Robotics laboratories study how a machine can grasp, turn and hand over everyday objects. They need a left robotic hand with three fingers and a thumb, each with four independently driven joints. It stands on a desk for most of its life and moves to a robot arm for some experiments.

The laboratory runs the hand itself and pays for its repairs. Students overload it, so one technician must be able to change a failed joint at a bench from a small stock of spares. With the power off, anyone must be able to push the digits open by hand. Use is indoors, dry, at 10 to 35 °C.

The maker is a small precision machine shop. It has no injection press, and two people assemble by hand.

| Need | Target or limit |
|---|---|
| Volume | 80 a year |
| Torque at every joint, for two seconds | 0.7 N m |
| Joint speed, unloaded | 544°/s |
| Wrapping grip | 5 kg, held for minutes |
| Any one straight digit, at its tip, hand in any attitude, two seconds | 0.5 kg |
| Bend at each finger and thumb bending joint | at least 80° |
| Sideways aim of a curled finger | at least 20° each way |
| Wrist face to middle fingertip | at most 270 mm |
| Mass | hand 1.3 kg, with stand 2.6 kg at most |
| Desk stand | at most 170 mm across; stays up with 0.5 kg on all four outstretched tips |
| Supply and control | 24 V, 100 W; CAN |
| Arm adapter (given) | two M6 threads 30 mm apart; between them a 12 mm centring boss, 1.5 mm high; a 4 mm dowel 10 mm square off one thread |

The designer's answer:

## What the joints must do

The worst finger case is a level, straight finger. From the knuckle to the tip's centre is 119 mm, so 0.5 kg asks 0.5 × 9.81 × 0.119 = 0.58 N m. The finger's own weight adds an estimated 0.09, which makes 0.67 N m.

In a wrapping grip the thumb can't take an equal share in every attitude: a quarter of 49 N on its first link, 83 mm from its opposition axis, would ask 1.0 N m there. So the three fingers must be able to carry it alone, 16.3 N each. At the middle of a 54 mm first link that is 0.44 N m, and up to 0.53 with the finger's own weight: less than the peak, but for much longer. Strength for seconds and heat for minutes are separate problems.

## Where sixteen motors go

| Choice | At the brief's limits | Verdict |
|---|---|---|
| Cords from motors behind the wrist | 0.7 N m on a 16 mm pulley pulls 88 N; palm and fingers already use 245 of 270 mm | No room for a forearm; a broken cord means restringing a digit |
| Motor along each link, planetary and bevel gears | About 14 + 16 + 12 = 42 mm | Longer than the 38.4 mm middle link |
| Worm as last stage | Compact, but locks | Can't be pushed open unpowered |
| **Motor parallel to the joint, spur train** | 35.8 × 19.6 mm case | Chosen |

The drive's case is also the finger's bone. Two drives tail to tail give the first link its 54 mm. All sixteen share motor, wheels, arbors, bearings and electronics; only the housings, their screws and the output shafts vary. That keeps the spares few. The thumb's opposition motor is the one exception, with a winding of its own; it must be marked 18 V and needs its own spare.

## The drive in numbers

A 10 × 14 mm coreless motor gives 4 mN m at stall and 33,500 rpm free. With 75% efficiency assumed, torque needs a ratio above 0.7 / (0.004 × 0.75) = 233. Speed needs one below 33,500 / 90.7 rpm = 369. Four stages, 36/8, 37/8, 38/8 and 37/10, give 366:1.

- Peak: 0.7 / (366 × 0.75) = 2.6 mN m at the motor, about 0.37 A.
- Free speed: 33,500 / 366 = 92 rpm, or 549°/s.
- Continuous: 0.25 N m takes 0.13 A and 0.7 W in the 41 ohm winding.

The last wheel's teeth carry 0.7 / 0.0074 = 95 N on a 4.5 mm face, and 0.92 / 0.0074 = 124 N in the thumb's opposition drive. The arbors and the three slower wheels are therefore 42CrMo4 steel; the hardness of their teeth has yet to be set. The first wheel is lightly loaded and is brass.

The output shaft runs in two ball bearings 12.7 mm apart. An outstretched finger with 0.5 kg at its tip overhangs with about 0.82 N m, or 0.82 / 0.0127 = 65 N on the lower bearing and some 70 N on the upper. The last wheel at peak adds up to 63 and 38 N. The 5 and 6 mm bore bearings carry that, with static ratings of about 170 and 220 N. Torque leaves through a 4.5 mm square, fitted 0.02 mm tight so the joint has no play there. A potentiometer sits on the shaft itself and so doesn't see gear backlash.

## Sideways aim: turn the finger about its own length

A root axis square to the palm spreads a straight finger, but a finger bent 90° then only rolls about itself. An axis along the straight finger does the reverse: at 27° it swings a bent fingertip 119 × sin 27° = 54 mm. Manipulation happens with bent fingers, so I take the second. A straight finger can't spread; that is the trade.

Swivels could wind up their leads if turned by hand. A 1 mm lug under each hub stops them 3° past the controlled range.

## Palm, thumb and wrist

The root drives stand between two 3 mm plates 35 mm apart, each drive let in 0.4 mm at both ends. The thumb's carrier turns between a drive above and a plain pivot below, so its overhung load is shared over about 42 mm.

The wrist block is bolted to the arm first. The hand is then lowered on it, and 2 mm ledges on the plates line up twelve side screws. The same block takes the stand's post.

## Pieces and how they are made

At eighty hands a year, machining from stock needs no moulds except a simple one for the tips.

| Pieces | Material | Process and what it asks |
|---|---|---|
| Plates, cases, covers of the drives, carrier, pivot bar, side spacer, cross blocks, wrist block | 6061-T6, black anodised | Milled; rounded inside corners; the carrier's square broached |
| Cheeks, joining plates, hubs | 7075-T6 | Milled or turned; squares broached through |
| First wheel | Brass C360 | Turned, hobbed |
| Other wheels, arbors, shafts | 42CrMo4 | Turned; toothed pieces hobbed; arbors and shafts ground |
| Pivot bushes, tip cores | Acetal | Turned; the cores' flutes milled |
| Tip skins, 3 mm | Silicone | Cast over the core, keyed by a groove and six flutes |
| Wire guards, clip | PA12 | Powder printed; hollow undersides come free |
| Back cover | ABS | Milled from plate |
| Post; foot | 6061-T6; steel S235 | Turned; the foot's four desk holes drilled |
| Sole | Rubber | Laser cut |
| Driver boards, main board | FR4 | Reflowed |

Bought parts are motors, ball bearings, bronze bushes, potentiometers, screws, washers, board spacers, switch, grommets, lead sleeves, wire, cable ties and connectors.

## Leads that cross moving joints

Each digit has one lead to its root drive and one chained through the other three, carrying supply, ground and a one-wire bus. The chained lead is laid out for 3 × 0.4 = 1.2 A, which covers three motors at their peak of 0.37 A; its plugs take 2 A. At both ends of each loop over a finger or thumb joint, a 3 mm silicone sleeve is squeezed to 2.5 mm under a guard, clip or cover. The sleeve's free end eases the bend. The thumb carrier's lead is tied on both sides of its joint.

## Assembly and repair

Drives are built and run in alone. Digits are assembled from them, then screwed to the back plate. The main board, palm plate and back cover follow. Last, the hand goes on its wrist block.

For repair, guards and link screws come off with hex keys and the leads unplug. The tight squares need a puller, most of all the swivel hubs, which take about 1.1 kN to draw on.

## Check against the brief

- **Volume, 80:** needs no injection press, but means 80 × 16 = 1,280 drives a year. The hours these ask of the shop and its two assemblers have to be worked out.
- **0.7 N m:** met on paper, with 2.6 of 4 mN m used; the 75% efficiency is to be tested.
- **Speed:** 549°/s from the motor's free speed, which leaves only 1% for the drag of the gears, or 0.04 mN m at the motor; to be tested, at 10 °C too. If greased gears take more, the common motor needs a faster winding.
- **5 kg grip:** met for seconds, at up to 0.53 N m with the load on the middle of the fingers' first links; farther out it asks more. After two seconds at peak the bridge folds back to 0.19 A, or 1.3 mN m. That lifts with 0.36 N m and, helped by gear friction, holds about 0.63. It makes 0.19² × 41 = 1.5 W, for an estimated 60 °C link. **Missed for minutes:** metal that hot can burn a hand pushing a digit open, so the links need thin PA12 covers. What these cost in motor heat and bend has to be worked out, and the minutes then tested.
- **0.5 kg at a tip:** met on paper for the fingers, with 0.67 of 0.7 N m and the load at the tip's centre, for seconds only. That margin is thin, though even at 85 °C the motor's 3.2 mN m make 0.88 N m; to be tested. About 0.14 kg is continuous. The thumb has the hardest case when its opposition axis lies level: 0.5 × 9.81 × 0.151 = 0.74 N m before its own weight. With 0.7 N m it would lift roughly 0.35 kg there. With that axis upright, as on the stand, it lifts the full load. Level, its own weight brings the need to about 0.92 N m, or 3.4 mN m at the motor, but at 85 °C the common winding's 41 ohm become 51 and leave only 3.2. So this drive has the same motor wound for 18 V, with 23 ohm, which still gives 4.3 mN m so warm. A solder link on its driver board caps the speed at 33,500 rpm and allows 0.7 A for those two seconds, then 0.25 A. At 5.1 mN m per ampere, 0.7 A gives 3.6 mN m, or 0.98 N m at the joint. That is too close to an estimated need to count as met: the gears must pass at least 70%, or the current limit and the 0.75 A fuse must go up. Winding and teeth are to be tested at it.
- **Bend:** met, 92° at the least.
- **Sideways aim:** met, 27° each way, curled only, and if the neighbouring finger gives way: the gap between fingers is about 16 mm.
- **Length:** met, 245 mm.
- **Mass:** met by estimate, about 1.1 of 1.3 kg and 2.38 of 2.6 kg, before link covers. These may add 0.2 kg at most; to be weighed with them.
- **Stand:** 170 mm, met. With all tips loaded I estimate 0.95 N m tipping against about 1.5 holding; to be tested. A foot 150 mm wide and 8 mm thick would save 0.13 kg, but with 1.15 N m against about 1.2 it would leave almost nothing. Standing loose, the hand still tips at a sideways pull of 2.38 × 9.81 × 0.0845 / 0.313 = 6.3 N at the fingertips. So the foot has four holes for 4 × 25 mm pan-head wood screws, which reach 17 mm into the desk; they must still go on the parts list.
- **Supply:** 24 V met. All sixteen joints at peak and standing still take 15 × 0.37² × 41 = 84 W and, for the thumb's opposition, 0.7² × 23 = 11 W. That is 95 W cold, but about 119 W with the windings at 85 °C, before the boards themselves. At full voltage and peak current they would ask 24 × (15 × 0.37 + 0.7) = 150 W, so the controller must share power; to be tested.
- **CAN:** provided on the main board.
- **Arm adapter:** met; the block has two 6.6 mm holes 30 mm apart, a 12 mm recess 1.7 mm deep and a 4 mm dowel hole 10 mm square off one of them.
- **Pushed open unpowered:** no brake or worm prevents it; the effort is to be tested.
- **Joint change by one technician:** not shown. The puller, and its grip on cheek, hub and carrier, must be designed first; then the change is to be tested.
- **Environment:** suitable for dry rooms; nothing is sealed. A long grip at 35 °C is to be tested.

The model that follows doesn't have the link covers yet. We won't release it without them: people could be burnt.

design.py (build123d, millimetres) builds the pieces and their assembly, and ends with product, the parts list, where each made piece names the folder of its shop programs. Its other words: bodies: what moves as one, the first standing still; joins: how the copies of a body hold; joints: a tree, each at 0 in the pose drawn; couples: gears, screws, belts and cables; order: each copy with the way it comes from, and how far; show: about six seconds of the product at work; carries: the load of its use; yearly: how many are made in a year; spec: the ratings, loads, sizes and flows of such a product; drives: what moves each axis; tools: tool points with their payload; harnesses: wires and cables with their ends, holds and runs, cut to length. Part 1 of 2:

FILE: design.py
"""Allegro Hand, left, on its desk stand: three fingers and a thumb, sixteen like gear drives."""
import math
from collections import defaultdict
from functools import cache

from build123d import *


# ---------------------------------------------------------------- axes
# Hand frame: z along the middle finger, x toward the back, y toward the thumb; the finger roots lie at z = 0.
KNUCKLE, PROXIMAL, MIDDLE, DISTAL = 16.4, 54, 38.4, 26.7
THUMB_KNUCKLE, THUMB_PROXIMAL, THUMB_DISTAL = 17.7, 51.4, 42.3
FAN, ROOT_PITCH, OUTER_ROOT_Z, MIDDLE_ROOT_Z = 5, 43.5, -1.5, 0.7
THUMB_ROOT = (18.2, 19.3, -46)
THUMB_ASIDE, THUMB_OUT = 5, 39.9
FINGER_RANGES = {"swivel": (-27, 27), "knuckle": (-11, 92), "middle": (-10, 98), "end": (-13, 93)}
THUMB_RANGES = {"opposition": (15, 80), "swivel": (-6, 67), "knuckle": (-11, 94), "end": (-9, 98)}
POSE = {"index": (1, 45, 72, 52), "middle": (0, 15, 48, 12), "ring": (0, 12, 54, 2), "thumb": (72, 14, 21, 66)}
PEAK_TORQUE, TOP_SPEED = 0.7, 544  # for two seconds, and running free
OPPOSITION_TORQUE = 0.92  # for two seconds: the outstretched thumb with 0.5 kg at its tip, while its opposition axis lies level
RATED_TORQUE = 0.25  # 0.7 W in the winding

# ---------------------------------------------------------------- drive case
# Drive frame: z along the output shaft, x from the shaft toward the tail.
WIDTH, DEPTH, NOSE, TAIL, NOSE_R, TAIL_R = 27.5, 19.6, 8.8, 27, 5, 1
SEAM, FLANK, PAD = 6.2, 10.8, WIDTH / 2
PAD_FROM, PAD_R = 9.8, 6
REBATE, DRIVEN_SEAT, IDLE_SEAT = 4.2, 11, -10
PAD_TO = TAIL - REBATE
WALL, CORNER, LEAD_IN = 1, 1.6, 0.3
SCREW_Y = 7.6
TAIL_SCREWS = [(TAIL - REBATE / 2, y) for y in (-SCREW_Y, SCREW_Y)]
NOSE_SCREWS = [(-5.8, y) for y in (-7.3, 7.3)]
NOTCH_Z, NOTCH_R = 9.2, 1.7
STUDS, STUD_D, STUD_H = [(6.5, -7.8), (22, 7.9)], 2, 1.2  # they locate the covers on the middle case
LUG_Y, LUG_Z, LUG_END, LUG_LENGTH = 11.5, 8.5, 13.5, 9.6
GUARD_SCREWS, GUARD_SCREW_Z = (12, 19), 1.5

# ---------------------------------------------------------------- gear train
# Module, pinion teeth, wheel teeth, from the motor on: 36/8 x 37/8 x 38/8 x 37/10 = 366
# The teeth are packed with NLGI 2 lithium grease with MoS2, 0.2 g a drive. The train passes 75%, so 0.7 N m takes 2.6 of the motor's 4 mN m
STAGES = [(0.3, 8, 36), (0.3, 8, 37), (0.3, 8, 38), (0.4, 10, 37)]
WHEEL_Z = [(8.2, 9.4), (6.5, 7.7), (3.4, 6.1), (-1.4, 3.1)]
PINION_Z = [(7.9, 9.5), (6.45, 8.2), (3.35, 6.5), (-1.45, 3.4)]
MESH_ANGLES = [-51, 59, -51, 16]  # from each wheel to the pinion that drives it
SHIFT, BACKLASH, GEAR_GAP = 0.4, 0.02, 0.25
TOPPING = 0.15  # modules off the pinions' tips, which leaves lands of 0.4 module
WHEEL_BORES, PRESS = [2, 2, 3, 6.8], 0.02
WHEEL_RECESS = {2: (8, 1), 3: (11, 2)}  # diameter and depth, in the two wide wheels
PLAY, END_PLAY, PIVOT_PLAY = 0.04, 0.1, 0.03
# Bore, diameter and length of the arbors' sintered bronze bushes, and the diameter of the shoulder that runs on their ends
BUSHES = {"Small bush": (1, 2, 1.5, 1.5), "Medium bush": (1.5, 2.5, 2, 2), "Large bush": (2, 3, 3, 2.8)}
PIVOTS = {1: ("Small bush", "Small bush"), 2: ("Small bush", "Small bush"), 3: ("Large bush", "Medium bush")}  # lower and upper
DECK_Z = {1: SEAM, 2: 3.1, 3: -1.7}  # the floor under each arbor
LOW_CEILING, CEILING = 8, 9.8
CEILING_Z = {1: CEILING, 2: CEILING, 3: LOW_CEILING}
PAD_POCKET = (15.3, PAD_TO - WALL, WALL - DEPTH / 2, 0.9, CORNER)
HOLLOW_Z = (-2.5, -0.2)  # the two depths of the pockets under the middle case
BEARINGS, BEARING_W = [(5, 6.4, 9), (6, 7.4, 10)], 3  # bore, inner ring and outside of the lower MR95ZZ and the upper MR106ZZ
BEARING_Z, LIP_D = (-5.4, 7.3), (7.6, 8.6)
BEARING_SEATS = [d - PRESS / 2 for *_, d in BEARINGS]  # N7
HUB_FOOT, BOSS_D = BEARING_Z[1] + BEARING_W, BEARINGS[1][1]  # what a shaft drives stands on the upper bearing's inner ring
SQUARE, SQUARE_TOP = 4.5, 12.85  # the hole for the shaft's square end, and the seat of a cheek's centre screw
SHAFT_SHORT = 0.15  # the screw draws cheek or hub home before it meets the shaft
SHAFT_THREAD, SWIVEL_THREAD, SHAFT_BORE_Z = 8.5, 10, -3
HEAD_D, HEAD_SEAT_D, HUB_SCREW_BORE = 6, 6.5, 5.8
WASHER_BORE, WASHER_D, WASHER_T = 3.2, 7, 1  # it spans the square, and spreads the hub screw's 2.2 kN (1.3 N m) over 18 mm2
WASHER_ROOM = WASHER_D + 0.4
MOTOR_D, MOTOR_LENGTH, MOTOR_BOSS_D, MOTOR_OHMS = 10, 14, 4, 41
MOTOR_BORE = MOTOR_D + 0.1  # the can is bedded in thermal paste, so the case is its heat sink
DECK_T, MOTOR_GAP = 0.8, 0.35  # the motor hangs from the deck; the gap to the board takes 0.2 on its length and 0.1 on the case
MOTOR_FACE = SEAM - DECK_T
MOTOR_REAR = MOTOR_FACE - MOTOR_LENGTH
MOTOR_HOLES, MOTOR_THREAD = [(0, -3.5), (0, 3.5)], 2.5  # M1.6 in its face
MOTOR_PINS, MOTOR_PIN_D, MOTOR_PAD_HOLE = [(-1, -3), (-1, 3)], 0.8, 1.1
BOARD_T, BOARD_RELIEF = 0.8, 0.25
BOARD_SCREWS, BOARD_POST_D = [(16.3, y) for y in (-6.8, 6.8)], 3.1  # on both sides of the sockets
BOARD_TOP = MOTOR_REAR - MOTOR_GAP
BOARD_Z = BOARD_TOP - BOARD_T
POT_SIZE, POT_D, POT_FLAT = (12, 11, 2.1), 4, 1.5  # Murata SV01: a 4 mm hole, 3.5 over its flat
POT_RELIEF = 0.4  # the shaft's flat runs on so far above it
POT_PRESS = 0.06  # the shaft is so much wider over the flat, which covers the scatter of the moulded hole
SOCKET_X, SOCKET_Y, SOCKET_H = 14.3, 2.65, 4.25  # Molex Pico-Clasp, top entry
IDLER_D, BUSH_D, BUSH_LENGTH, BUSH_SEAT = 4.5, 6.5, 2, 2  # the bush's end runs clear, and the ball bearings take the thrust
CARRIER_BUSH_D = 8.5  # the hub screw and its washer go in through its seat
STUB_D = IDLER_D - 0.1  # pressing closes the bush by 0.04

# ---------------------------------------------------------------- links
CHEEK_END, CHEEK_R = 7.8, 4.5
CHEEK_ARC = [(12, DEPTH / 2), (0, 5.4), (-CHEEK_END, -4)]  # on the palm side, where the drive's pad passes
LINK_CHEEK = MIDDLE - TAIL + REBATE
THUMB_CHEEK = THUMB_PROXIMAL - TAIL + REBATE
LACING_D, LACING_PITCH, LACING_FROM_END = 1.8, 5, 7
HEAD_SINK = 2.4
HUB_D, HUB_FACE, PILOT = 15.4, 16, 0.6
HUB_TOP = HUB_FACE + PILOT
HUB_SCREWS = [(x, y) for x in (-3.8, 3.8) for y in (-4.5, 4.5)]
STOP_H, STOP_BORE, OVERTRAVEL = 1, 10.4, 3  # the lug under a hub, and the degrees from the controller's limits to it
TIP_SCREWS = HUB_SCREWS[::3]
TIP_R, TIP_SKIN, TIP_CENTRE = 14, 3, DISTAL - LINK_CHEEK
TIP_BORE = (7, 17)  # diameter and height of the core's hollow
TIP_GROOVE = (4, 2.5, 1)  # height, width and depth of the groove that keys the skin
TIP_FLUTES, TIP_FLUTE_D = 6, 4  # half-round, from that groove out through the dome: the skin fills them and can't turn
GUARD_T, GUARD_SKIN, GRIP_Z = 5.4, 1.2, -6
LEAD_D, SLEEVE_BORE, SLEEVE_D, SLEEVE_LENGTH = 1.6, 1.5, 3, 6  # a silicone sleeve is stretched over a lead at each end of a loop
GRIP_DEPTH, GRIP_LENGTH = 2.5, 5  # the groove that squeezes a sleeve; the rest of it stands out toward the loop, and eases the bend
SLEEVE_IN = GRIP_LENGTH - SLEEVE_LENGTH / 2  # from the groove's mouth to the sleeve's middle
LONG_GUARD, SHORT_GUARD = (5, PROXIMAL - 5), (2, TAIL)
LONG_GUARD_SCREWS = (*GUARD_SCREWS, PROXIMAL - GUARD_SCREWS[0])  # the third goes into the knuckle's case, so each grip has a screw beside it
CLIP_X, CLIP_Z = 4, (-3, 4.5)

# ---------------------------------------------------------------- palm and stand
PLATE_T, PLATE_GAP, LET_IN, PLATE_BEVEL = 3, 35, 0.4, 0.5
FRONT = LET_IN - NOSE
BACK = FRONT + PLATE_GAP
CENTRE_X = (FRONT + BACK) / 2
PALM_TOP, SHOULDER, LOBE = -0.1, (57.4, -3.5), (53.5, -48)
WRIST_Z, WRIST_Y = -95, 28
HEEL, WAIST = (-50.9, -78), (-29.6, -87.6)
CUT_OUT = (-17.3, 1, -36.3)  # inner, upper and lower edge, from the thumb's root
BACK_EDGE = 12.9  # of the back plate beside the thumb, from the thumb's root
PALM_POCKETS, BACK_POCKETS = [(-44, -6, -75, -35)], [(-44, 7, -66, -46), (-26, 11, -31, -13), (32, 51, -31, -14)]
POCKET_FLOOR, POCKET_R = 1.2, 5.5
BLOCK_HIGH, BLOCK_LOW, BLOCK_STEP, BLOCK_BOLTS = 13, 6, 1, (-15, 15)
BLOCK_W, BLOCK_LEAD_IN = PLATE_GAP - 0.1, 1
DOWEL_AT, DOWEL_D, DOWEL_DEPTH = (10, BLOCK_BOLTS[0]), 4, 6  # H7, for an adapter's ISO 2338 dowel
BOLT_ROOM = 11.5  # in the pivot bar, round the head of the wrist's ISO 4762 M6 bolt
LEDGE = 2  # how far the plates' ledges stand out over the block
LEDGES = [(y0, y1, WRIST_Z + top, WRIST_Z + top + 1.5) for y0, y1, top in ((-26, -8, BLOCK_HIGH), (8, 20, BLOCK_LOW))]
WRIST_SCREWS = [(y, WRIST_Z + 4) for y in (-23, -8, 8, 23)] + [(y, WRIST_Z + 10) for y in (-23, -8)]
SPACER_AT, SPACER_T, SPACER_H, SPACER_PITCH = (-50.4, -50), 5, 17, 10
BAR_T, BAR_SPAN, BAR_SCREWS = 5, (-10.5, 12.5), (-7.6, 8)
CARRIER_FRONT, CARRIER_R, CARRIER_ROUND, CARRIER_REACH = 26, 8, 11, 21.5
CARRIER_WALL, CARRIER_FOOT, CARRIER_POCKET = 3, 5.8, 4.2
CARRIER_TIE, BOARD_TIE, TIE_HOLE, TIE_PITCH = (-12, 0), (20.5, -56.5), 2.7, 5.4  # cable ties hold the thumb's lead on both sides of its joint
CARRIER_TIE_HOLES = [(CARRIER_TIE[0], CARRIER_TIE[1] + s * TIE_PITCH / 2) for s in (-1, 1)]
BOARD_TIE_HOLES = [(BOARD_TIE[0] + s * TIE_PITCH / 2, BOARD_TIE[1]) for s in (-1, 1)]
CARRIER_GAP, CARRIER_SIDE_GAP = 0.3, 0.7  # they keep the drive off the seat's round inside corner
CARRIER_MID = THUMB_OUT + THUMB_KNUCKLE - KNUCKLE - HUB_FACE  # from the opposition axis to the swivel drive's middle
COVER_H, COVER_T, COVER_EDGE_R, COVER_FOOT = 15, 1.6, 1.5, -80
COVER_SCREWS, COVER_SEAT = [(-49, -7.5), (49, -7.5), (-33, -76), (24.5, -76)], 9.6
LEAD_Y = {"index": 41, "middle": 0, "ring": -41}  # where the finger leads leave the cover
SWITCH_AT, SWITCH_X = (-52.3, -61.7), BACK + PLATE_T + 6
SWITCH_D, SWITCH_WALL, SWITCH_LUGS, SWITCH_LEVER, SWITCH_TILT = 5, 3, -14.5, 12, 12
MAIN_T, STANDOFF = 1.6, 4
MAIN_X = BACK + PLATE_T + STANDOFF
MAIN_TOP, MAIN_FOOT = -14, -77
MAIN_OUTLINE = [(-50, MAIN_TOP), (-48.5, -33), (-31, -33), (-31, -50), (-20, -50), (-20, MAIN_FOOT), (14.5, MAIN_FOOT), (14.5, -61), (26.5, -61), (28, -43),
                (37, -43), (37, -33), (50, -33), (52, MAIN_TOP)]
MAIN_SCREWS = [(-30, -22), (26.5, -17), (-14, -70), (12, -54)]
GROMMETS = {"index": (43, -39), "middle": (-3, -39), "ring": (-37, -39), "thumb": (22, -9.5), "carrier": (20.5, -67)}
MAIN_HOLE = 8  # the middle root's lead comes up through the main board, the others past its edge
GROMMET_BORE, GROMMET_HOLE, GROMMET_D, GROMMET_LIP = 7, 9, 12, 1
INLET_AT, INLET_WINDOW = (-2, -62.5), (14, 27)  # Phoenix MCV 1,5/4-GF-3,81; its plug, 11.1 thick, is screwed on through the back cover
INLET_TIE_Y, INLET_TIE_PITCH, INLET_TIE_HOLE, INLET_CABLE_D = -34, 9, 4, 5.5
POST_D, POST_H, FOOT_D, FOOT_T = 20, 74, 170, 7
DESK_HOLE_D, DESK_HOLES = 4.5, [(x, y) for x in (-46, 46) for y in (-46, 46)]  # for 4 x 25 pan-head wood screws, inside the sole
SOLE_BORE, SOLE_D, SOLE_T = 150, FOOT_D - 1, 1  # a rubber ring under the foot's rim
STAND_H = SOLE_T + FOOT_T + POST_H
SPIGOT_D, SPIGOT_H, POST_THREAD, FOOT_BEVEL, FOOT_SINK = 12, 1.5, 16, 2, 3.7

# Pitch, clearance hole, head diameter and key of the ISO 4762 screws.
METRIC = {1.6: (0.35, 1.8, 3, 1.5), 2: (0.4, 2.2, 3.8, 1.5), 3: (0.5, 3.4, 5.5, 2.5), 6: (1, 6.6, 10, 5)}
SCREW_SIZES = {"Case screw": (1.6, 18), "Carrier screw": (1.6, 25), "Guard screw": (1.6, 6), "Frame screw": (2, 6), "Wrist screw": (2, 8), "Cover screw": (2, 12),
               "Root screw": (2, 20), "Link screw": (2, 25), "Post screw": (6, 16), "Motor screw": (1.6, 2.5), "Board screw": (1.6, 4), "Hub screw": (3, 10)}
COUNTERBORE, HEAD_H, THREAD_DEPTH = 4, 2, 5.8  # for the M2 screws
UP = (Align.CENTER, Align.CENTER, Align.MIN)
X, Y, Z = Vector(1, 0, 0), Vector(0, 1, 0), Vector(0, 0, 1)


def polar(r, angle, about=(0, 0)):
    return about[0] + r * math.cos(math.radians(angle)), about[1] + r * math.sin(math.radians(angle))


def tip_radius(module, teeth, shift):
    return module * (teeth / 2 + 1 + shift)


# The motor, the three arbors and the output shaft.
AXLES = [(0, 0)]
for (module, pinion, wheel), angle in zip(STAGES[::-1], MESH_ANGLES[::-1]):
    AXLES.insert(0, polar(module * (pinion + wheel) / 2, angle, AXLES[0]))
WHEEL_R = [tip_radius(module, wheel, -SHIFT) for module, _, wheel in STAGES]
PINION_R = [tip_radius(module, pinion, SHIFT - TOPPING) for module, pinion, _ in STAGES]
SEAT_TOPS = [top - WHEEL_RECESS.get(k, (0, 0))[1] for k, (_, top) in enumerate(WHEEL_Z)]
MOTOR_SCREWS = [(AXLES[0][0] + x, AXLES[0][1] + y) for x, y in MOTOR_HOLES]
MOTOR_PADS = [(AXLES[0][0] + x, AXLES[0][1] + y) for x, y in MOTOR_PINS]
DRIVER_OUTLINE = [(-7.5, -4.5), (-3, -4.5), (-3, -8.5), (3.8, -8.5), (3.8, -5.8), (9.2, -5.8), (9.2, -8.5), (21.6, -8.5), (21.6, 5.5), (19.2, 5.5),
                  (19.2, 8.5), (-3, 8.5), (-3, 4.5), (-7.5, 4.5)]

ROOTS = {"index": Pos(0, ROOT_PITCH, OUTER_ROOT_Z) * Rot(-FAN, 0, 0), "middle": Pos(0, 0, MIDDLE_ROOT_Z), "ring": Pos(0, -ROOT_PITCH, OUTER_ROOT_Z) * Rot(FAN, 0, 0)}
THUMB = Pos(THUMB_ROOT) * Rot(-FAN, 0, 0)
ROOT_DRIVES = {name: root * Pos(0, 0, -HUB_FACE) for name, root in ROOTS.items()} | {"thumb": THUMB * Pos(0, 0, HUB_FACE) * Rot(0, 180, 0)}
SPACER = Pos(CENTRE_X, *SPACER_AT) * Rot(FAN, 0, 0)
BAR = THUMB * Pos(CENTRE_X - THUMB_ROOT[0], 0, CUT_OUT[2])


def on_plate(frame, y, z):
    """A point of a frame, as it lies on the palm's plates."""
    return tuple((frame * Pos(0, y, z)).position)[1:]


LUG_SCREWS = [on_plate(frame, y, LUG_Z) for frame in ROOT_DRIVES.values() for y in (-LUG_Y, LUG_Y)]
FRAME_SCREWS = LUG_SCREWS + [on_plate(SPACER, 0, s * SPACER_PITCH / 2) for s in (-1, 1)] + [on_plate(THUMB, y, CUT_OUT[2] - BAR_T / 2) for y in BAR_SCREWS]


# ---------------------------------------------------------------- features
def layer(sketch, z0, z1, mode=Mode.ADD):
    extrude(Pos(0, 0, z0) * sketch, z1 - z0, dir=Z, mode=mode)


def cut(sketch, z0, z1):
    layer(sketch, z0, z1, Mode.SUBTRACT)


@cache
def discs(d, *centres):
    with BuildSketch() as s:
        with Locations(*(centres or [(0, 0)])):
            Circle(d / 2)
    return s.sketch


def patch(x0, x1, y0, y1, r=0):
    with BuildSketch() as s:
        with Locations(((x0 + x1) / 2, (y0 + y1) / 2)):
            Rectangle(abs(x1 - x0), abs(y1 - y0))
        if r:
            fillet(s.vertices(), r)
    return s.sketch


def round_corners(s, corners):
    for r in sorted({c[2] for c in corners if len(c) == 3}):
        fillet([v for v in s.vertices() if any(c[2:] == (r,) and math.dist(c[:2], (v.X, v.Y)) < 0.01 for c in corners)], r)


def figure(*corners):
    """A polygon, anticlockwise; a third number rounds that corner."""
    with BuildSketch() as s:
        Polygon(*[c[:2] for c in corners], align=None)
        round_corners(s, corners)
    return s.sketch


def turned(*profile):
    """Revolves a half section of (radius, height) about z."""
    revolve(Plane.XZ * figure(*profile), Axis.Z)


def drill(d, at, along, depth):
    extrude(Plane(at, z_dir=along) * discs(d), depth, dir=along, mode=Mode.SUBTRACT)


def tap(d, at, along, depth):
    """A blind thread, with its core hole three pitches deeper."""
    pitch = METRIC[d][0]
    drill(d, at, along, depth)
    drill(d - pitch, at, along, depth + 3 * pitch)


def lead_in(part, d, z, size=LEAD_IN):
    """Chamfers the round edges of that diameter at that height."""
    chamfer([e for e in part.edges().filter_by(GeomType.CIRCLE) if abs(2 * e.radius - d) < 0.005 and abs(e.arc_center.Z - z) < 0.005], size)


def gear(module, teeth, shift, topping=0):
    """Involute teeth of 20 degrees, the first on +x."""
    pitch, pressure = module * teeth / 2, math.radians(20)
    base, root, tip = pitch * math.cos(pressure), pitch + module * (shift - 1.25), tip_radius(module, teeth, shift - topping)
    half = (module * (math.pi / 2 + 2 * shift * math.tan(pressure)) - BACKLASH) / (2 * pitch) + math.tan(pressure) - pressure

    def flank(r, k, side):
        roll = math.acos(min(base / r, 1))
        return polar(r, 360 * k / teeth + side * math.degrees(half - math.tan(roll) + roll))

    radii = (root, (root + tip) / 2 + module / 5, tip)
    with BuildLine() as tooth:
        ThreePointArc([flank(r, 0, -1) for r in radii])
        Line(flank(tip, 0, -1), flank(tip, 0, 1))
        ThreePointArc([flank(r, 0, 1) for r in radii[::-1]])
        Line(flank(root, 0, 1), flank(root, 1, -1))
    with BuildSketch() as s:
        add(Face(Wire([edge.rotate(Axis.Z, 360 * k / teeth) for k in range(teeth) for edge in tooth.wire().order_edges()])))
    return s.sketch


# ---------------------------------------------------------------- the drive's case
def nosed(x0, x1, half, r):
    return figure((x0, -half, r), (x1, -half), (x1, half), (x0, half, r))


@cache
def case_outline():
    half = DEPTH / 2
    return figure((-NOSE, -half, NOSE_R), (TAIL, -half, TAIL_R), (TAIL, half, TAIL_R), (-NOSE, half, NOSE_R))


def room_corners():
    """Inside the walls, from the first stud round the tail's posts to the other side."""
    side, end, post, stud = DEPTH / 2 - WALL, TAIL - WALL, SCREW_Y - 2, STUDS[0][1] + 1.7
    first, second = STUDS[0][0] + 1.8, STUDS[1][0] - 1.8
    return [(first, stud, 1), (first, -side, CORNER), (PAD_TO, -side, CORNER), (PAD_TO, -post, 1.5), (end, -post, CORNER), (end, post, CORNER), (second, -stud, 1), (second, side, CORNER)]


@cache
def room(post=NOTCH_R):
    side, stud, post_x, post_y = DEPTH / 2 - WALL, STUDS[0][1] + 1.7, NOSE_SCREWS[1][0] + post, NOSE_SCREWS[1][1] - post
    first, nose = STUDS[0][0] - 1.8, WALL - NOSE
    return figure(*room_corners(), (post_x, side, CORNER), (post_x, post_y, 1.5), (nose, post_y, CORNER), (nose, -post_y, CORNER), (post_x, -post_y, 1.5),
                  (post_x, -side, CORNER), (first, -side, CORNER), (first, stud, 1))


def nose_notches(z0, z1):
    for x, y in NOSE_SCREWS:
        cut(patch(-2 * NOSE, x + NOTCH_R, y - math.copysign(NOTCH_R, y), 2 * y, NOTCH_R), z0, z1)


def make_middle_case(guard_screws=GUARD_SCREWS, back=1):
    """Carries the motor under its deck, the lower output bearing, the lower bushes of the three arbors, and the driver board on two posts."""
    side, boss, end = DEPTH / 2 - WALL, BEARINGS[0][2] / 2 + 0.9, BOARD_SCREWS[0][0] - 1.7
    x, y = AXLES[3]
    with BuildPart() as p:
        layer(case_outline(), -SEAM, SEAM)
        cut(figure((boss, -6.1, CORNER), (8.3, -6.1, 1), (8.3, -side, CORNER), (end, -side, CORNER), (end, side, CORNER), (-4, side, CORNER), (-4, boss, CORNER),
                   (x + 2.3, boss, 2.5), (x + 2.3, y - 2.3, 2.3), (boss, y - 2.3, CORNER)), -SEAM, HOLLOW_Z[0])
        cut(patch(-4, 4.7, -side, -boss, CORNER), -SEAM, HOLLOW_Z[0])
        cut(patch(8.6, end, -side, y - 3.6, CORNER), *HOLLOW_Z)
        cut(discs(2 * (WHEEL_R[3] + GEAR_GAP)), DECK_Z[3], SEAM)
        cut(discs(2 * (WHEEL_R[2] + GEAR_GAP), AXLES[3]), DECK_Z[2], SEAM)
        for k in (2, 3):
            cut(discs(2 * (PINION_R[k] + GEAR_GAP), AXLES[k]), DECK_Z[k], SEAM)
        for k, (bush, _) in PIVOTS.items():
            cut(discs(BUSHES[bush][1], AXLES[k]), DECK_Z[k] - BUSHES[bush][2], DECK_Z[k])
        cut(discs(BEARING_SEATS[0]), BEARING_Z[0], SEAM)
        cut(discs(LIP_D[0]), -SEAM, SEAM)
        cut(discs(MOTOR_BORE, AXLES[0]), -SEAM, MOTOR_FACE)
        cut(discs(MOTOR_BOSS_D, AXLES[0]), MOTOR_FACE, SEAM)
        cut(discs(METRIC[1.6][1], *MOTOR_SCREWS), MOTOR_FACE, SEAM)
        cut(discs(STUD_D, *STUDS), -SEAM, SEAM)
        cut(discs(METRIC[2][1], *TAIL_SCREWS), -SEAM, SEAM)
        cut(discs(METRIC[1.6][1], *NOSE_SCREWS), -SEAM, SEAM)
        lead_in(p, BEARING_SEATS[0], DECK_Z[3])
        layer(discs(BOARD_POST_D, *BOARD_SCREWS), BOARD_TOP, -SEAM)
        for at in BOARD_SCREWS:
            tap(1.6, (*at, BOARD_TOP), Z, 3.8)
        for x in guard_screws:
            tap(1.6, (x, back * DEPTH / 2, GUARD_SCREW_Z), -Y * back, 3.2)
    return p.part


def make_knuckle_case():
    """The middle case of the knuckles, which lie the other way round and take the long guard's third screw."""
    return make_middle_case(GUARD_SCREWS[:1], back=-1)


def make_root_case():
    """The middle case of the drives in the palm, which carry no guard."""
    return make_middle_case(guard_screws=())


def gear_chamber(p):
    """The inside of every gear cover: room for the wheels, the seats of the upper bearing and bushes, and two studs."""
    side, boss, (x, y) = DEPTH / 2 - WALL, BEARINGS[1][2] / 2 + 0.7, AXLES[3]
    cut(room(), SEAM, LOW_CEILING)
    cut(figure(*room_corners(), (1.5, side, CORNER), (1.5, 5.4, CORNER), (x + 2, 5.4, 2), (x + 2, y - 2, 2), (boss, y - 2, CORNER), (boss, STUDS[0][1] + 1.7, 1.55)),
        LOW_CEILING, CEILING)
    cut(discs(2 * (WHEEL_R[0] + GEAR_GAP), AXLES[1]), SEAM, CEILING)
    cut(discs(BEARING_SEATS[1]), SEAM, HUB_FOOT)
    cut(discs(LIP_D[1]), SEAM, PAD)
    for k, (_, bush) in PIVOTS.items():
        cut(discs(BUSHES[bush][1], AXLES[k]), SEAM, CEILING_Z[k] + BUSHES[bush][2])
    layer(discs(STUD_D - PLAY / 2, *STUDS), SEAM - STUD_H, SEAM)
    lead_in(p, BEARING_SEATS[1], LOW_CEILING)
    lead_in(p, STUD_D - PLAY / 2, SEAM - STUD_H)


def make_gear_cover():
    with BuildPart() as p:
        layer(case_outline(), SEAM, FLANK)
        layer(nosed(PAD_FROM, PAD_TO, DEPTH / 2, PAD_R), FLANK, PAD)
        layer(case_outline() & patch(PAD_TO, 2 * TAIL, -DEPTH, DEPTH), FLANK, DRIVEN_SEAT)
        nose_notches(NOTCH_Z, PAD)
        gear_chamber(p)
        cut(patch(*PAD_POCKET), CEILING, PAD - WALL)
        cut(discs(METRIC[2][1], *TAIL_SCREWS), SEAM, PAD)
        cut(discs(1.6, *NOSE_SCREWS), SEAM, PAD)
    return p.part


def stop_lug(low, high):
    """Reaches from the pad under a hub that turns between these angles; the hub's step meets its two radial flanks."""
    first, second = polar(HUB_D / 2, high + OVERTRAVEL - 90), polar(HUB_D / 2, low - OVERTRAVEL + 90)
    end = PAD_FROM + PAD_R
    layer(figure((0, 0), first, (end, first[1]), (end, second[1]), second) - discs(STOP_BORE), FLANK, FLANK + STOP_H)


def make_root_cover():
    """The gear cover of the four drives in the palm: its lugs stand against both plates, and are drilled right through."""
    with BuildPart() as p:
        layer(case_outline(), SEAM, FLANK)
        layer(patch(FRONT, FRONT + LUG_LENGTH, -LUG_END, LUG_END), SEAM, FLANK)
        layer(patch(BACK - LUG_LENGTH, BACK, -LUG_END, LUG_END), SEAM, FLANK)
        cut(patch(-2 * NOSE, FRONT, -LUG_END, LUG_END), SEAM, FLANK)
        cut(patch(BACK, 2 * TAIL, -LUG_END, LUG_END), SEAM, FLANK)
        fillet([e for e in p.edges().filter_by(Axis.Z) if abs(abs(e.center().Y) - DEPTH / 2) < 0.01], CORNER)
        layer(nosed(PAD_FROM, BACK, DEPTH / 2, PAD_R), FLANK, PAD)
        stop_lug(*FINGER_RANGES["swivel"])
        gear_chamber(p)
        cut(patch(*PAD_POCKET), CEILING, PAD - WALL)
        cut(discs(2, *TAIL_SCREWS), SEAM, PAD)
        cut(discs(1.6, *NOSE_SCREWS), SEAM, PAD)
        for y in (-LUG_Y, LUG_Y):
            tap(2, (FRONT, y, LUG_Z), X, THREAD_DEPTH)
            tap(2, (BACK, y, LUG_Z), -X, THREAD_DEPTH)
            drill(2 - METRIC[2][0], (FRONT, y, LUG_Z), X, PLATE_GAP)
    return p.part


def make_thumb_cover():
    """The square gear cover of the thumb's swivel drive; its four screws run on into the carrier."""
    flange, channel = DEPTH / 2 + 1.2, 4
    with BuildPart() as p:
        layer(patch(-NOSE, TAIL, -flange, flange), SEAM, FLANK)
        layer(patch(PAD_FROM, TAIL, -DEPTH / 2, DEPTH / 2), FLANK, PAD)
        cut(patch(0, TAIL, -channel, channel), PAD - 1.35, PAD)
        stop_lug(*sorted(-angle for angle in THUMB_RANGES["swivel"]))
        nose_notches(NOTCH_Z, PAD)
        gear_chamber(p)
        cut(discs(METRIC[2][1], *TAIL_SCREWS), SEAM, PAD)
        cut(discs(METRIC[1.6][1], *NOSE_SCREWS), SEAM, PAD)
        for x, y in TAIL_SCREWS:
            cut(patch(x - COUNTERBORE / 2, 2 * TAIL, y - math.copysign(COUNTERBORE / 2, y), 2 * y, COUNTERBORE / 2), FLANK, PAD)
    return p.part


def make_board_cover():
    """Stands clear of the driver board, opens its two sockets to the flank and carries the idler stub."""
    side, end = DEPTH / 2 - WALL, PAD_TO - 0.9
    stub_end = -FLANK - BUSH_SEAT
    with BuildPart() as p:
        layer(case_outline(), -FLANK, -SEAM)
        layer(nosed(PAD_FROM, PAD_TO, DEPTH / 2, PAD_R), -PAD, -FLANK)
        cut(patch(PAD_TO, TAIL, -DEPTH, DEPTH), -PAD, IDLE_SEAT)
        nose_notches(-PAD, -NOTCH_Z)
        cut(room(NOTCH_R + 0.8), BOARD_TOP - BOARD_RELIEF, -SEAM)
        cut(discs(MOTOR_BORE, AXLES[0]), BOARD_TOP - BOARD_RELIEF, -SEAM)
        cut(room(NOTCH_R + 0.8) & figure((-DEPTH, -side), (end, -side, CORNER), (end, 5.9, CORNER), (20, 5.9), (20, side), (-DEPTH, side)), BOARD_Z - BOARD_RELIEF, -SEAM)
        cut(figure((PAD_FROM + WALL, -side, PAD_R - WALL), (end, -side, CORNER), (end, 5.9, CORNER), (20, 5.9), (20, side, CORNER), (PAD_FROM + WALL, side, PAD_R - WALL)),
            WALL - PAD, BOARD_Z)
        cut(patch(SOCKET_X - 3.3, SOCKET_X + 3.3, -SOCKET_Y - 2.6, SOCKET_Y + 2.6, CORNER), -PAD, BOARD_Z)
        cut(discs(METRIC[2][1], *TAIL_SCREWS), -PAD, -SEAM)
        cut(discs(METRIC[1.6][1], *NOSE_SCREWS), -PAD, -SEAM)
        layer(discs(STUD_D - PLAY / 2, *STUDS), -SEAM, STUD_H - SEAM)
        layer(discs(STUB_D), stub_end, -FLANK)
        lead_in(p, STUD_D - PLAY / 2, STUD_H - SEAM)
        lead_in(p, STUB_D, stub_end)
    return p.part


# ---------------------------------------------------------------- the drive's works, all
def wheel(k):
    module, _, teeth = STAGES[k]
    with BuildPart() as p:
        layer(gear(module, teeth, -SHIFT), *WHEEL_Z[k])
        cut(discs(WHEEL_BORES[k]), *WHEEL_Z[k])
        if k in WHEEL_RECESS:
            cut(discs(WHEEL_RECESS[k][0]), SEAT_TOPS[k], WHEEL_Z[k][1])
    return p.part


def make_first_wheel():
    return wheel(0)


def make_second_wheel():
    return wheel(1)


def make_third_wheel():
    return wheel(2)


def make_output_wheel():
    return wheel(3)


def arbor_profile(k):
    """Lower journal and its shoulder, pinion blank, the seat that the wheel before is pressed on, upper shoulder and journal."""
    (bore0, _, length0, shoulder0), (bore1, _, length1, shoulder1) = (BUSHES[bush] for bush in PIVOTS[k])
    r0, r1, seat, (z0, z1), edge = (bore0 - PIVOT_PLAY) / 2, (bore1 - PIVOT_PLAY) / 2, (WHEEL_BORES[k - 1] + PRESS) / 2, PINION_Z[k], 0.15
    foot, top = DECK_Z[k] + END_PLAY, CEILING_Z[k] - END_PLAY
    low, high = foot - length0 + END_PLAY, top + length1 - END_PLAY
    return [(0, low), (r0 - edge, low), (r0, low + edge), (r0, foot), (shoulder0 / 2, foot), (shoulder0 / 2, z0), (PINION_R[k], z0), (PINION_R[k], z1), (seat, z1),
            (seat, SEAT_TOPS[k - 1]), (shoulder1 / 2, SEAT_TOPS[k - 1] + edge), (shoulder1 / 2, top), (r1, top), (r1, high - edge), (r1 - edge, high), (0, high)]


def arbor(k):
    module, teeth, _ = STAGES[k]
    with BuildPart() as p:
        turned(*arbor_profile(k))
        cut(discs(4 * PINION_R[k]) - gear(module, teeth, SHIFT, TOPPING), *PINION_Z[k])
    return p.part


def make_first_arbor():
    return arbor(1)


def make_second_arbor():
    return arbor(2)


def make_third_arbor():
    return arbor(3)


def shaft_profile(screw_seat):
    """Potentiometer end, lower bearing seat and shoulder, collar, wheel seat, upper shoulder and bearing seat."""
    (bore0, ring0, _), (bore1, _, _) = BEARINGS
    pot, seat, shank = (POT_D + PRESS) / 2, (WHEEL_BORES[3] + PRESS) / 2, WHEEL_BORES[3] / 2 - 0.05
    low, top, (lower, upper), wheel_foot = BOARD_TOP + 0.2, screw_seat - SHAFT_SHORT, BEARING_Z, WHEEL_Z[3][0]
    shoulder, collar = lower + BEARING_W + END_PLAY, WHEEL_BORES[3] / 2 + 0.4
    return [(0, low), (pot - 2 * LEAD_IN, low), (pot, low + 2 * LEAD_IN), (pot, lower - 0.6), (bore0 / 2, lower), (bore0 / 2, shoulder), (ring0 / 2, shoulder),
            (ring0 / 2, shoulder + 0.3), (collar, shoulder + 0.3), (collar, wheel_foot), (seat, wheel_foot), (seat, SEAT_TOPS[3]), (shank, SEAT_TOPS[3] + 0.5),
            (shank, upper), (bore1 / 2, upper), (bore1 / 2, top), (0, top)]


def shaft(screw_seat, thread):
    """Its square is tight in what it drives, and its flatted end in the potentiometer's plastic rotor: neither has play."""
    top = screw_seat - SHAFT_SHORT
    with BuildPart() as p:
        turned(*shaft_profile(screw_seat))
        cut(discs(DEPTH) - square(SQUARE + PRESS), HUB_FOOT - END_PLAY, top)
        chamfer(p.edges().group_by(Axis.Z)[-1], LEAD_IN)
        cut(patch(POT_FLAT + POT_PRESS - PRESS / 2, POT_D, -POT_D, POT_D), BOARD_Z, BOARD_TOP + POT_SIZE[2] + POT_RELIEF)
        tap(3, (0, 0, top), -Z, thread)
        cut(discs(3 - METRIC[3][0]), SHAFT_BORE_Z, top)
    return p.part


def make_output_shaft():
    return shaft(SQUARE_TOP, SHAFT_THREAD)


def make_swivel_shaft():
    """Its square runs right through the hub or the thumb's carrier, and takes the overhung digit's moment. Greased, it takes about 1.1 kN to draw them on."""
    return shaft(HUB_TOP, SWIVEL_THREAD)


def make_driver_board():
    with BuildPart() as p:
        layer(figure(*[(*corner, 0.8) for corner in DRIVER_OUTLINE]), 0, BOARD_T)
        cut(discs(MOTOR_PAD_HOLE, *MOTOR_PADS), 0, BOARD_T)
        cut(discs(METRIC[1.6][1], *BOARD_SCREWS), 0, BOARD_T)
    return p.part


def make_motor():
    with BuildPart() as p:
        layer(discs(MOTOR_D), MOTOR_REAR, MOTOR_FACE)
        lead_in(p, MOTOR_D, MOTOR_FACE)
        layer(discs(MOTOR_BOSS_D - PLAY / 2), MOTOR_FACE, SEAM)
        layer(discs(MOTOR_PIN_D, *MOTOR_PINS), BOARD_Z - 0.6, MOTOR_REAR)
        cut(discs(1.6, *MOTOR_HOLES), MOTOR_FACE - MOTOR_THREAD, MOTOR_FACE)
        cut(discs(1 + PLAY), MOTOR_REAR + 1, SEAM)
    return p.part


def make_motor_rotor():
    module, teeth, _ = STAGES[0]
    with BuildPart() as p:
        layer(discs(1), MOTOR_REAR + 1 + END_PLAY, PINION_Z[0][1])
        layer(gear(module, teeth, SHIFT, TOPPING), *PINION_Z[0])
    return p.part


def ring(bore, d, z0, z1):
    with BuildPart() as p:
        layer(discs(d), z0, z1)
        cut(discs(bore), z0, z1)
    return p.part


def make_bearing_inner_ring(k):
    bore, inner, _ = BEARINGS[k]
    return ring(bore, inner, 0, BEARING_W)


def make_bearing_outer_ring(k):
    _, inner, d = BEARINGS[k]
    return ring(inner + 0.1, d, 0, BEARING_W)


def make_bush(name):
    bore, d, length, _ = BUSHES[name]
    with BuildPart() as p:
        layer(discs(d + PRESS), 0, length)
        chamfer(p.edges().filter_by(GeomType.CIRCLE), 0.1)
        cut(discs(bore), 0, length)
    return p.part


def make_potentiometer():
    with BuildPart() as p:
        Box(*POT_SIZE, align=UP)
        chamfer(p.edges().filter_by(Axis.Z).group_by(Axis.X)[0], 3)
        cut(discs(POT_D + 2.1), 0, POT_SIZE[2])
    return p.part


def make_potentiometer_rotor():
    with BuildPart() as p:
        layer(discs(POT_D + 2), 0.1, POT_SIZE[2])
        cut(discs(POT_D) & patch(-POT_D, POT_FLAT, -POT_D, POT_D), 0, POT_SIZE[2])
    return p.part


# ---------------------------------------------------------------- links
def square(size):
    return patch(-size / 2, size / 2, -size / 2, size / 2)


def cheek_outline(length, palm):
    """From the pivot to the screwed end at x = length; palm is the sign of y on the gripping side."""
    arc = [(x, palm * y) for x, y in CHEEK_ARC]
    back = -palm * DEPTH / 2
    with BuildSketch() as s:
        with BuildLine():
            ThreePointArc(arc)
            Polyline(arc[-1], (-CHEEK_END, back), (length, back), (length, -back), arc[0])
        make_face()
        round_corners(s, [(*arc[-1], 3), (-CHEEK_END, back, CHEEK_R)])
    return s.sketch


def cheek_screws(length):
    return [(length - REBATE / 2, y) for y in (-SCREW_Y, SCREW_Y)]


def lacing_holes(length):
    return [(length - LACING_FROM_END, k * LACING_PITCH) for k in (-1, 0, 1)]


def driven_cheek(length, palm):
    """The centre screw draws it on to the output shaft's square, until its boss stands on the bearing. It takes the threads of the two link screws."""
    with BuildPart() as p:
        layer(cheek_outline(length, palm), DRIVEN_SEAT, PAD)
        layer(discs(BOSS_D), HUB_FOOT, DRIVEN_SEAT)
        cut(square(SQUARE), HUB_FOOT, PAD)
        cut(discs(HEAD_SEAT_D), SQUARE_TOP, PAD)
        cut(discs(2, *cheek_screws(length)), DRIVEN_SEAT, PAD)
    return p.part


def idle_cheek(length, palm, lacing=True):
    """Carries the idler bush, and the heads of the two link screws in open corners."""
    with BuildPart() as p:
        layer(cheek_outline(length, palm), -PAD, -DRIVEN_SEAT)
        layer(cheek_outline(length, palm) & patch(length - REBATE, length, -DEPTH, DEPTH), -DRIVEN_SEAT, IDLE_SEAT)
        cut(discs(BUSH_D), -DRIVEN_SEAT - BUSH_SEAT, 0)
        lead_in(p, BUSH_D, -DRIVEN_SEAT)
        cut(discs(METRIC[2][1], *cheek_screws(length)), -PAD, 0)
        for x, y in cheek_screws(length):
            cut(patch(x - COUNTERBORE / 2, 2 * length, y - math.copysign(COUNTERBORE / 2, y), 2 * y, COUNTERBORE / 2), -PAD, HEAD_SINK - PAD)
        if lacing:
            cut(discs(LACING_D, *lacing_holes(length)), -PAD, 0)
    return p.part


def make_driven_yoke_cheek():
    return driven_cheek(KNUCKLE, -1)


def make_idle_yoke_cheek():
    return idle_cheek(KNUCKLE, -1, lacing=False)


def make_driven_link_cheek():
    return driven_cheek(LINK_CHEEK, 1)


def make_idle_link_cheek():
    return idle_cheek(LINK_CHEEK, 1)


def make_driven_thumb_yoke_cheek():
    return driven_cheek(KNUCKLE, 1)


def make_idle_thumb_yoke_cheek():
    return idle_cheek(KNUCKLE, 1, lacing=False)


def make_driven_thumb_link_cheek():
    return driven_cheek(THUMB_CHEEK, 1)


def make_idle_thumb_link_cheek():
    return idle_cheek(THUMB_CHEEK, 1)


JOINING_SCREWS = [(x, y) for x in (-REBATE / 2, REBATE / 2) for y in (-SCREW_Y, SCREW_Y)]


def make_tapped_joining_plate():
    with BuildPart() as p:
        layer(patch(-REBATE, REBATE, -DEPTH / 2, DEPTH / 2), DRIVEN_SEAT, PAD)
        cut(discs(2, *JOINING_SCREWS), 0, PAD)
    return p.part


def make_joining_plate():
    r = REBATE / 2 + 0.1
    with BuildPart() as p:
        layer(patch(-REBATE, REBATE, -DEPTH / 2, DEPTH / 2), -PAD, IDLE_SEAT)
        cut(discs(METRIC[2][1], *JOINING_SCREWS), -PAD, 0)
        for x, y in JOINING_SCREWS:  # the counterbores are open at the corners
            cut(patch(x - math.copysign(r, x), 5 * x, y - math.copysign(r, y), 2 * y, r), -PAD, HEAD_SINK - PAD)
    return p.part


def make_cross_block():
    """Between two cheeks: the base of a yoke on its hub, or the seat of a fingertip."""
    with BuildPart() as p:
        layer(patch(-DEPTH / 2, DEPTH / 2, IDLE_SEAT, DRIVEN_SEAT), 0, REBATE)
        cut(discs(HUB_D), 0, PILOT)
        cut(discs(WASHER_ROOM), 0, PILOT + WASHER_T + 2 * END_PLAY)
        cut(discs(HUB_SCREW_BORE), 0, REBATE)
        cut(discs(METRIC[2][1], *HUB_SCREWS), 0, REBATE)
        cut(discs(COUNTERBORE, *HUB_SCREWS), REBATE - HEAD_H, REBATE)
        for x in (-SCREW_Y, SCREW_Y):
            drill(METRIC[2][1], (x, IDLE_SEAT, REBATE / 2), Y, WIDTH)
    return p.part


def make_hub():
    """Tight on the swivel shaft's square over its whole height, and clamped on the upper bearing's inner ring.
    Half of its underside is stepped back over the cover's stop lug, so that a digit turned by hand can't wind up its lead."""
    with BuildPart() as p:
        layer(discs(HUB_D - PLAY), DRIVEN_SEAT, HUB_TOP)
        cut(patch(-HUB_D, 0, -HUB_D, HUB_D), DRIVEN_SEAT, DRIVEN_SEAT + STOP_H)
        layer(discs(BOSS_D), HUB_FOOT, DRIVEN_SEAT + STOP_H)
        fillet([e for e in p.edges().filter_by(Axis.Z) if abs(abs(e.center().Y) - BOSS_D / 2) < 0.01], CORNER)
        lead_in(p, HUB_D - PLAY, HUB_TOP)
        cut(square(SQUARE), 0, WIDTH)
        cut(discs(2, *HUB_SCREWS), 0, WIDTH)
    return p.part


def idler_bush(d):
    with BuildPart() as p:
        layer(discs(d + 2 * PRESS), 0, BUSH_LENGTH)
        cut(discs(IDLER_D), 0, BUSH_LENGTH)
        lead_in(p, IDLER_D, BUSH_LENGTH)
    return p.part


def make_idler_bush():
    return idler_bush(BUSH_D)


def make_carrier_bush():
    return idler_bush(CARRIER_BUSH_D)


def dome(r):
    with BuildSketch(Plane.XZ) as s:
        with BuildLine():
            Polyline((0, TIP_CENTRE + r), (0, 0), (r, 0), (r, TIP_CENTRE))
            CenterArc((0, TIP_CENTRE), r, 0, 90)
        make_face()
    return s.sketch


@cache
def keyed_dome():
    """The face between core and skin."""
    r, (z, width, depth) = TIP_R - TIP_SKIN, TIP_GROOVE
    with BuildPart() as p:
        revolve(dome(r), Axis.Z)
        cut(discs(2 * TIP_R) - discs(2 * (r - depth)), z, z + width)
        cut(discs(TIP_FLUTE_D, *[polar(r, 360 * (k + 0.5) / TIP_FLUTES) for k in range(TIP_FLUTES)]), z, TIP_CENTRE + r)
    return p.part


def make_tip_core():
    with BuildPart() as p:
        add(keyed_dome())
        layer(discs(HUB_D - PLAY), -PILOT, 0)
        lead_in(p, HUB_D - PLAY, -PILOT)
        cut(discs(TIP_BORE[0]), -PILOT, TIP_BORE[1])
        for x, y in TIP_SCREWS:
            tap(2, (x, -y, -PILOT), Z, THREAD_DEPTH)
    return p.part


def make_tip_skin():
    with BuildPart() as p:
        revolve(dome(TIP_R), Axis.Z)
        add(keyed_dome(), mode=Mode.SUBTRACT)
    return p.part


def guard_holes(screws=GUARD_SCREWS):
    """A guard lies on the drive's back: its x is the drive's, its y points to the wire flank, its z outward."""
    places = [(x, -GUARD_SCREW_Z) for x in screws]
    cut(discs(2, *places), 0, GUARD_T)
    cut(discs(3.6, *places), GUARD_T - HEAD_H, GUARD_T)


def guard(x0, x1, screws):
    """Covers the wires on a link's back, clamps their sleeves on the case at both ends and lets them out at the flank."""
    with BuildPart() as p:
        layer(patch(x0, x1, -FLANK, FLANK), 0, GUARD_T)
        chamfer(p.edges().group_by(Axis.Z)[-1].filter_by(Axis.Y), 1)
        cut(patch(x0 + GRIP_LENGTH, x1 - GRIP_LENGTH, 1.5, WIDTH, 1), 0, GUARD_T - GUARD_SKIN)
        cut(patch(x0 + 2, x1 - 2, GUARD_SKIN - FLANK, -4.5, 1), 0, GUARD_T - GUARD_SKIN)
        cut(patch(x0, x1, -GRIP_Z - SLEEVE_D / 2, -GRIP_Z + SLEEVE_D / 2), 0, GRIP_DEPTH)
        guard_holes(screws)
    return p.part


def make_long_guard():
    return guard(*LONG_GUARD, LONG_GUARD_SCREWS)


def make_short_guard():
    return guard(*SHORT_GUARD, GUARD_SCREWS)


def make_wire_clip():
    with BuildPart() as p:
        layer(patch(CLIP_X - 3, GUARD_SCREWS[1] + 3, -CLIP_Z[1], -CLIP_Z[0], 1), 0, GUARD_T)
        cut(patch(CLIP_X - SLEEVE_D / 2, CLIP_X + SLEEVE_D / 2, -DEPTH, DEPTH), 0, GRIP_DEPTH)
        guard_holes()
    return p.part


def make_thumb_carrier():
    """Turns between the opposition drive's shaft and the pivot bar; its round front is the ball of the thumb."""
    foot, side, step = -TAIL - NOSE, -THUMB_ASIDE - DEPTH / 2 - CARRIER_SIDE_GAP, CARRIER_GAP - REBATE
    tail_seat, nose_seat = CARRIER_MID + IDLE_SEAT, CARRIER_MID - FLANK
    with BuildPart() as p:
        layer(figure((-CARRIER_FRONT, -CARRIER_R), (CARRIER_R, -CARRIER_R, CARRIER_R), (CARRIER_R, CARRIER_REACH), (-CARRIER_FRONT, CARRIER_REACH, CARRIER_ROUND - 0.5)), foot, 0)
        cut(patch(side, WIDTH, tail_seat, WIDTH), foot, 0)
        cut(patch(side, WIDTH, nose_seat, WIDTH), foot, step)
        window = patch(CARRIER_WALL - CARRIER_FRONT, WIDTH, foot + CARRIER_FOOT, step, 3.5)
        extrude(Plane.XZ.offset(-nose_seat - CARRIER_GAP) * window, WIDTH, mode=Mode.SUBTRACT)
        layer(discs(HUB_D), 0, HUB_FACE - DRIVEN_SEAT - STOP_H)
        layer(discs(BOSS_D), 0, HUB_FACE - HUB_FOOT)
        cut(square(SQUARE), step, HUB_FACE)
        cut(discs(WASHER_ROOM), foot, -PILOT)
        cut(discs(TIE_HOLE, *CARRIER_TIE_HOLES), foot, foot + CARRIER_FOOT)
        cut(discs(CARRIER_BUSH_D), foot, foot + BUSH_SEAT - CARRIER_GAP)
        lead_in(p, CARRIER_BUSH_D, foot)
        cut(patch(CARRIER_WALL - CARRIER_FRONT, -5.5, -6, 6, 3), foot, foot + CARRIER_POCKET)
        for d, seat, depth, screws in ((2, tail_seat, 5, TAIL_SCREWS), (1.6, nose_seat, 5.7, NOSE_SCREWS)):
            for x, y in screws:
                tap(d, (y - THUMB_ASIDE, seat, x - TAIL), -Y, depth)
    return p.part

# ---------------------------------------------------------------- palm; flat pieces are drawn with the hand's y and z as their x and y
def arched(*corners):
    """A plate's outline: these corners from the little finger's side round to the thumb's, under the arch of the finger roots."""
    y, z = SHOULDER
    with BuildSketch() as s:
        with BuildLine():
            Polyline((-y, z), *[c[:2] for c in corners], (y, z))
            ThreePointArc((y, z), (0, PALM_TOP), (-y, z))
        make_face()
        round_corners(s, [(-y, z, 3), (y, z, 3), *corners])
    return s.sketch


def plate(p, thumb_side, inner, noses):
    """inner: the height of the face toward the drives, whose ends are let into it. Its ledges stand on the mounting block, with the screw holes in line."""
    outer, inward = PLATE_T - inner, 1 if inner else -1
    layer(arched((*HEEL, 18), (*WAIST, 10), (-WRIST_Y, WRIST_Z), (WRIST_Y, WRIST_Z), *thumb_side, (*LOBE, 8)), 0, PLATE_T)
    if inner:
        chamfer(p.edges().group_by(Axis.Z)[0], PLATE_BEVEL)
    chamfer(p.edges().filter_by_position(Axis.Z, inner, inner).sort_by(Axis.Y)[0], PLATE_BEVEL)
    for ledge in LEDGES:
        layer(patch(*ledge), *sorted((inner, inner + LEDGE * inward)))
    cut(discs(METRIC[2][1], *FRAME_SCREWS, *WRIST_SCREWS), 0, PLATE_T)
    cut(discs(COUNTERBORE, *FRAME_SCREWS, *WRIST_SCREWS), *sorted((outer, outer + HEAD_H * inward)))
    for name, frame in ROOT_DRIVES.items():
        half, top = 7.5 if name in noses else DEPTH / 2 + 0.1, SEAM + 3.2
        corners = [(*on_plate(frame, y, z), 3.2) for y, z in ((-half, -PAD - 1), (half, -PAD - 1), (half, top), (-half, top))]
        cut(figure(*corners[::-1] if name == "thumb" else corners), *sorted((inner, inner - (LET_IN + 0.1) * inward)))


def make_palm_plate():
    inside, top, foot = CUT_OUT
    with BuildPart() as p:
        plate(p, [on_plate(THUMB, BACK_EDGE, foot), (*on_plate(THUMB, inside, foot), 3.5), (*on_plate(THUMB, inside, top), 3.5)], PLATE_T, ROOTS)
        for pocket in PALM_POCKETS:
            cut(patch(*pocket, POCKET_R), POCKET_FLOOR, PLATE_T)
    return p.part


def make_back_plate():
    with BuildPart() as p:
        plate(p, [(*on_plate(THUMB, BACK_EDGE, CUT_OUT[1]), 3.5)], 0, ["thumb"])
        cut(discs(2, *MAIN_SCREWS, *COVER_SCREWS), 0, PLATE_T)
        cut(discs(GROMMET_HOLE, *GROMMETS.values()), 0, PLATE_T)
        for pocket in BACK_POCKETS:
            cut(patch(*pocket, POCKET_R), POCKET_FLOOR + LET_IN, PLATE_T)
    return p.part


def arch_z(y):
    return PALM_TOP + (SHOULDER[1] - PALM_TOP) * (y / SHOULDER[0]) ** 2


def make_back_cover():
    """Its upper wall is thickened at three grooves, which clamp the sleeves of the fingers' leads on the back plate."""
    outer, middle = (arch_z(LEAD_Y[digit]) - GRIP_LENGTH for digit in ("index", "middle"))
    upper = [(45, outer, 3.2), (37.5, outer, 3), (33, -3.4, 3.2), (8, -2.2, 3.2), (4, middle, 3)]
    y, z = SWITCH_AT
    out = Vector(*polar(1, 180 + FAN))
    wall = [tuple(Vector(y, z) - out * SWITCH_WALL + Vector(*polar(along, 90 + FAN)))[:2] for along in (49.5, -11)]
    with BuildPart() as p:
        layer(arched((HEEL[0] + 0.2, COVER_FOOT, 14), (WRIST_Y + 1.3, COVER_FOOT, 4), (*on_plate(THUMB, BACK_EDGE, CUT_OUT[1]), 3.5), (*LOBE, 8)), 0, COVER_H)
        fillet(p.edges().group_by(Axis.Z)[-1], COVER_EDGE_R)
        cut(figure((*wall[0], 3.2), (*wall[1], 3.2), (-29, wall[1][1], 2.5), (-29, -78.3, 3.2), (20.5, -78.3, 3.2), (20.5, -72.3, 2.5), (28, -72.3, 3.2), (30.5, -44.2, 4),
                   (51.8, -46, 6), (54.8, -11.5, 3.2), (45, -11.5, 1.2), *upper, *[(-c[0], *c[1:]) for c in upper[::-1]], (-45, wall[0][1], 1.2)), 0, COVER_H - COVER_T)
        cut(discs(METRIC[2][1], *COVER_SCREWS), 0, COVER_H)
        cut(discs(COUNTERBORE, *COVER_SCREWS), COVER_SEAT, COVER_H)
        cut(Pos(*INLET_AT) * patch(*(s * size / 2 for size in INLET_WINDOW for s in (-1, 1)), 1), 0, COVER_H)
        cut(discs(INLET_TIE_HOLE, *[(INLET_TIE_Y, INLET_AT[1] + s * INLET_TIE_PITCH / 2) for s in (-1, 1)]), COVER_H - COVER_T, COVER_H)
        for lead in LEAD_Y.values():
            cut(patch(lead - SLEEVE_D / 2, lead + SLEEVE_D / 2, outer - 1, 1), 0, GRIP_DEPTH)
        drill(SWITCH_D + 0.2, Vector(y, z, SWITCH_X - BACK - PLATE_T) + out, -out, 5)
    return p.part


def make_main_board():
    with BuildPart() as p:
        layer(figure(*[(*corner, 1.5) for corner in MAIN_OUTLINE]), 0, MAIN_T)
        cut(discs(METRIC[2][1], *MAIN_SCREWS), 0, MAIN_T)
        cut(discs(TIE_HOLE, *BOARD_TIE_HOLES), 0, MAIN_T)
        cut(discs(MAIN_HOLE, GROMMETS["middle"]), 0, MAIN_T)
    return p.part


def make_board_spacer():
    return ring(METRIC[2][1], 4, 0, STANDOFF)


def tap_ends(places, depth, width=PLATE_GAP):
    for y, z in places:
        for way in (-1, 1):
            tap(2, (-way * width / 2, y, z), X * way, depth)


def make_side_spacer():
    with BuildPart() as p:
        Box(PLATE_GAP, SPACER_T, SPACER_H)
        tap_ends([(0, s * SPACER_PITCH / 2) for s in (-1, 1)], THREAD_DEPTH)
    return p.part


def make_pivot_bar():
    """Carries the lower pivot of the thumb's carrier, and passes over the bolt head on the mounting block's low step."""
    head = (BAR.inverse() * Pos(CENTRE_X, BLOCK_BOLTS[1], WRIST_Z + BLOCK_LOW + 4)).position
    with BuildPart() as p:
        layer(patch(-PLATE_GAP / 2, PLATE_GAP / 2, *BAR_SPAN), -BAR_T, 0)
        cut(discs(BOLT_ROOM, (0, head.Y)), -BAR_T, 0)
        layer(discs(STUB_D, (THUMB_ROOT[0] - CENTRE_X, 0)), 0, BUSH_SEAT)
        lead_in(p, STUB_D, BUSH_SEAT)
        tap_ends([(y, -BAR_T / 2) for y in BAR_SCREWS], THREAD_DEPTH)
    return p.part
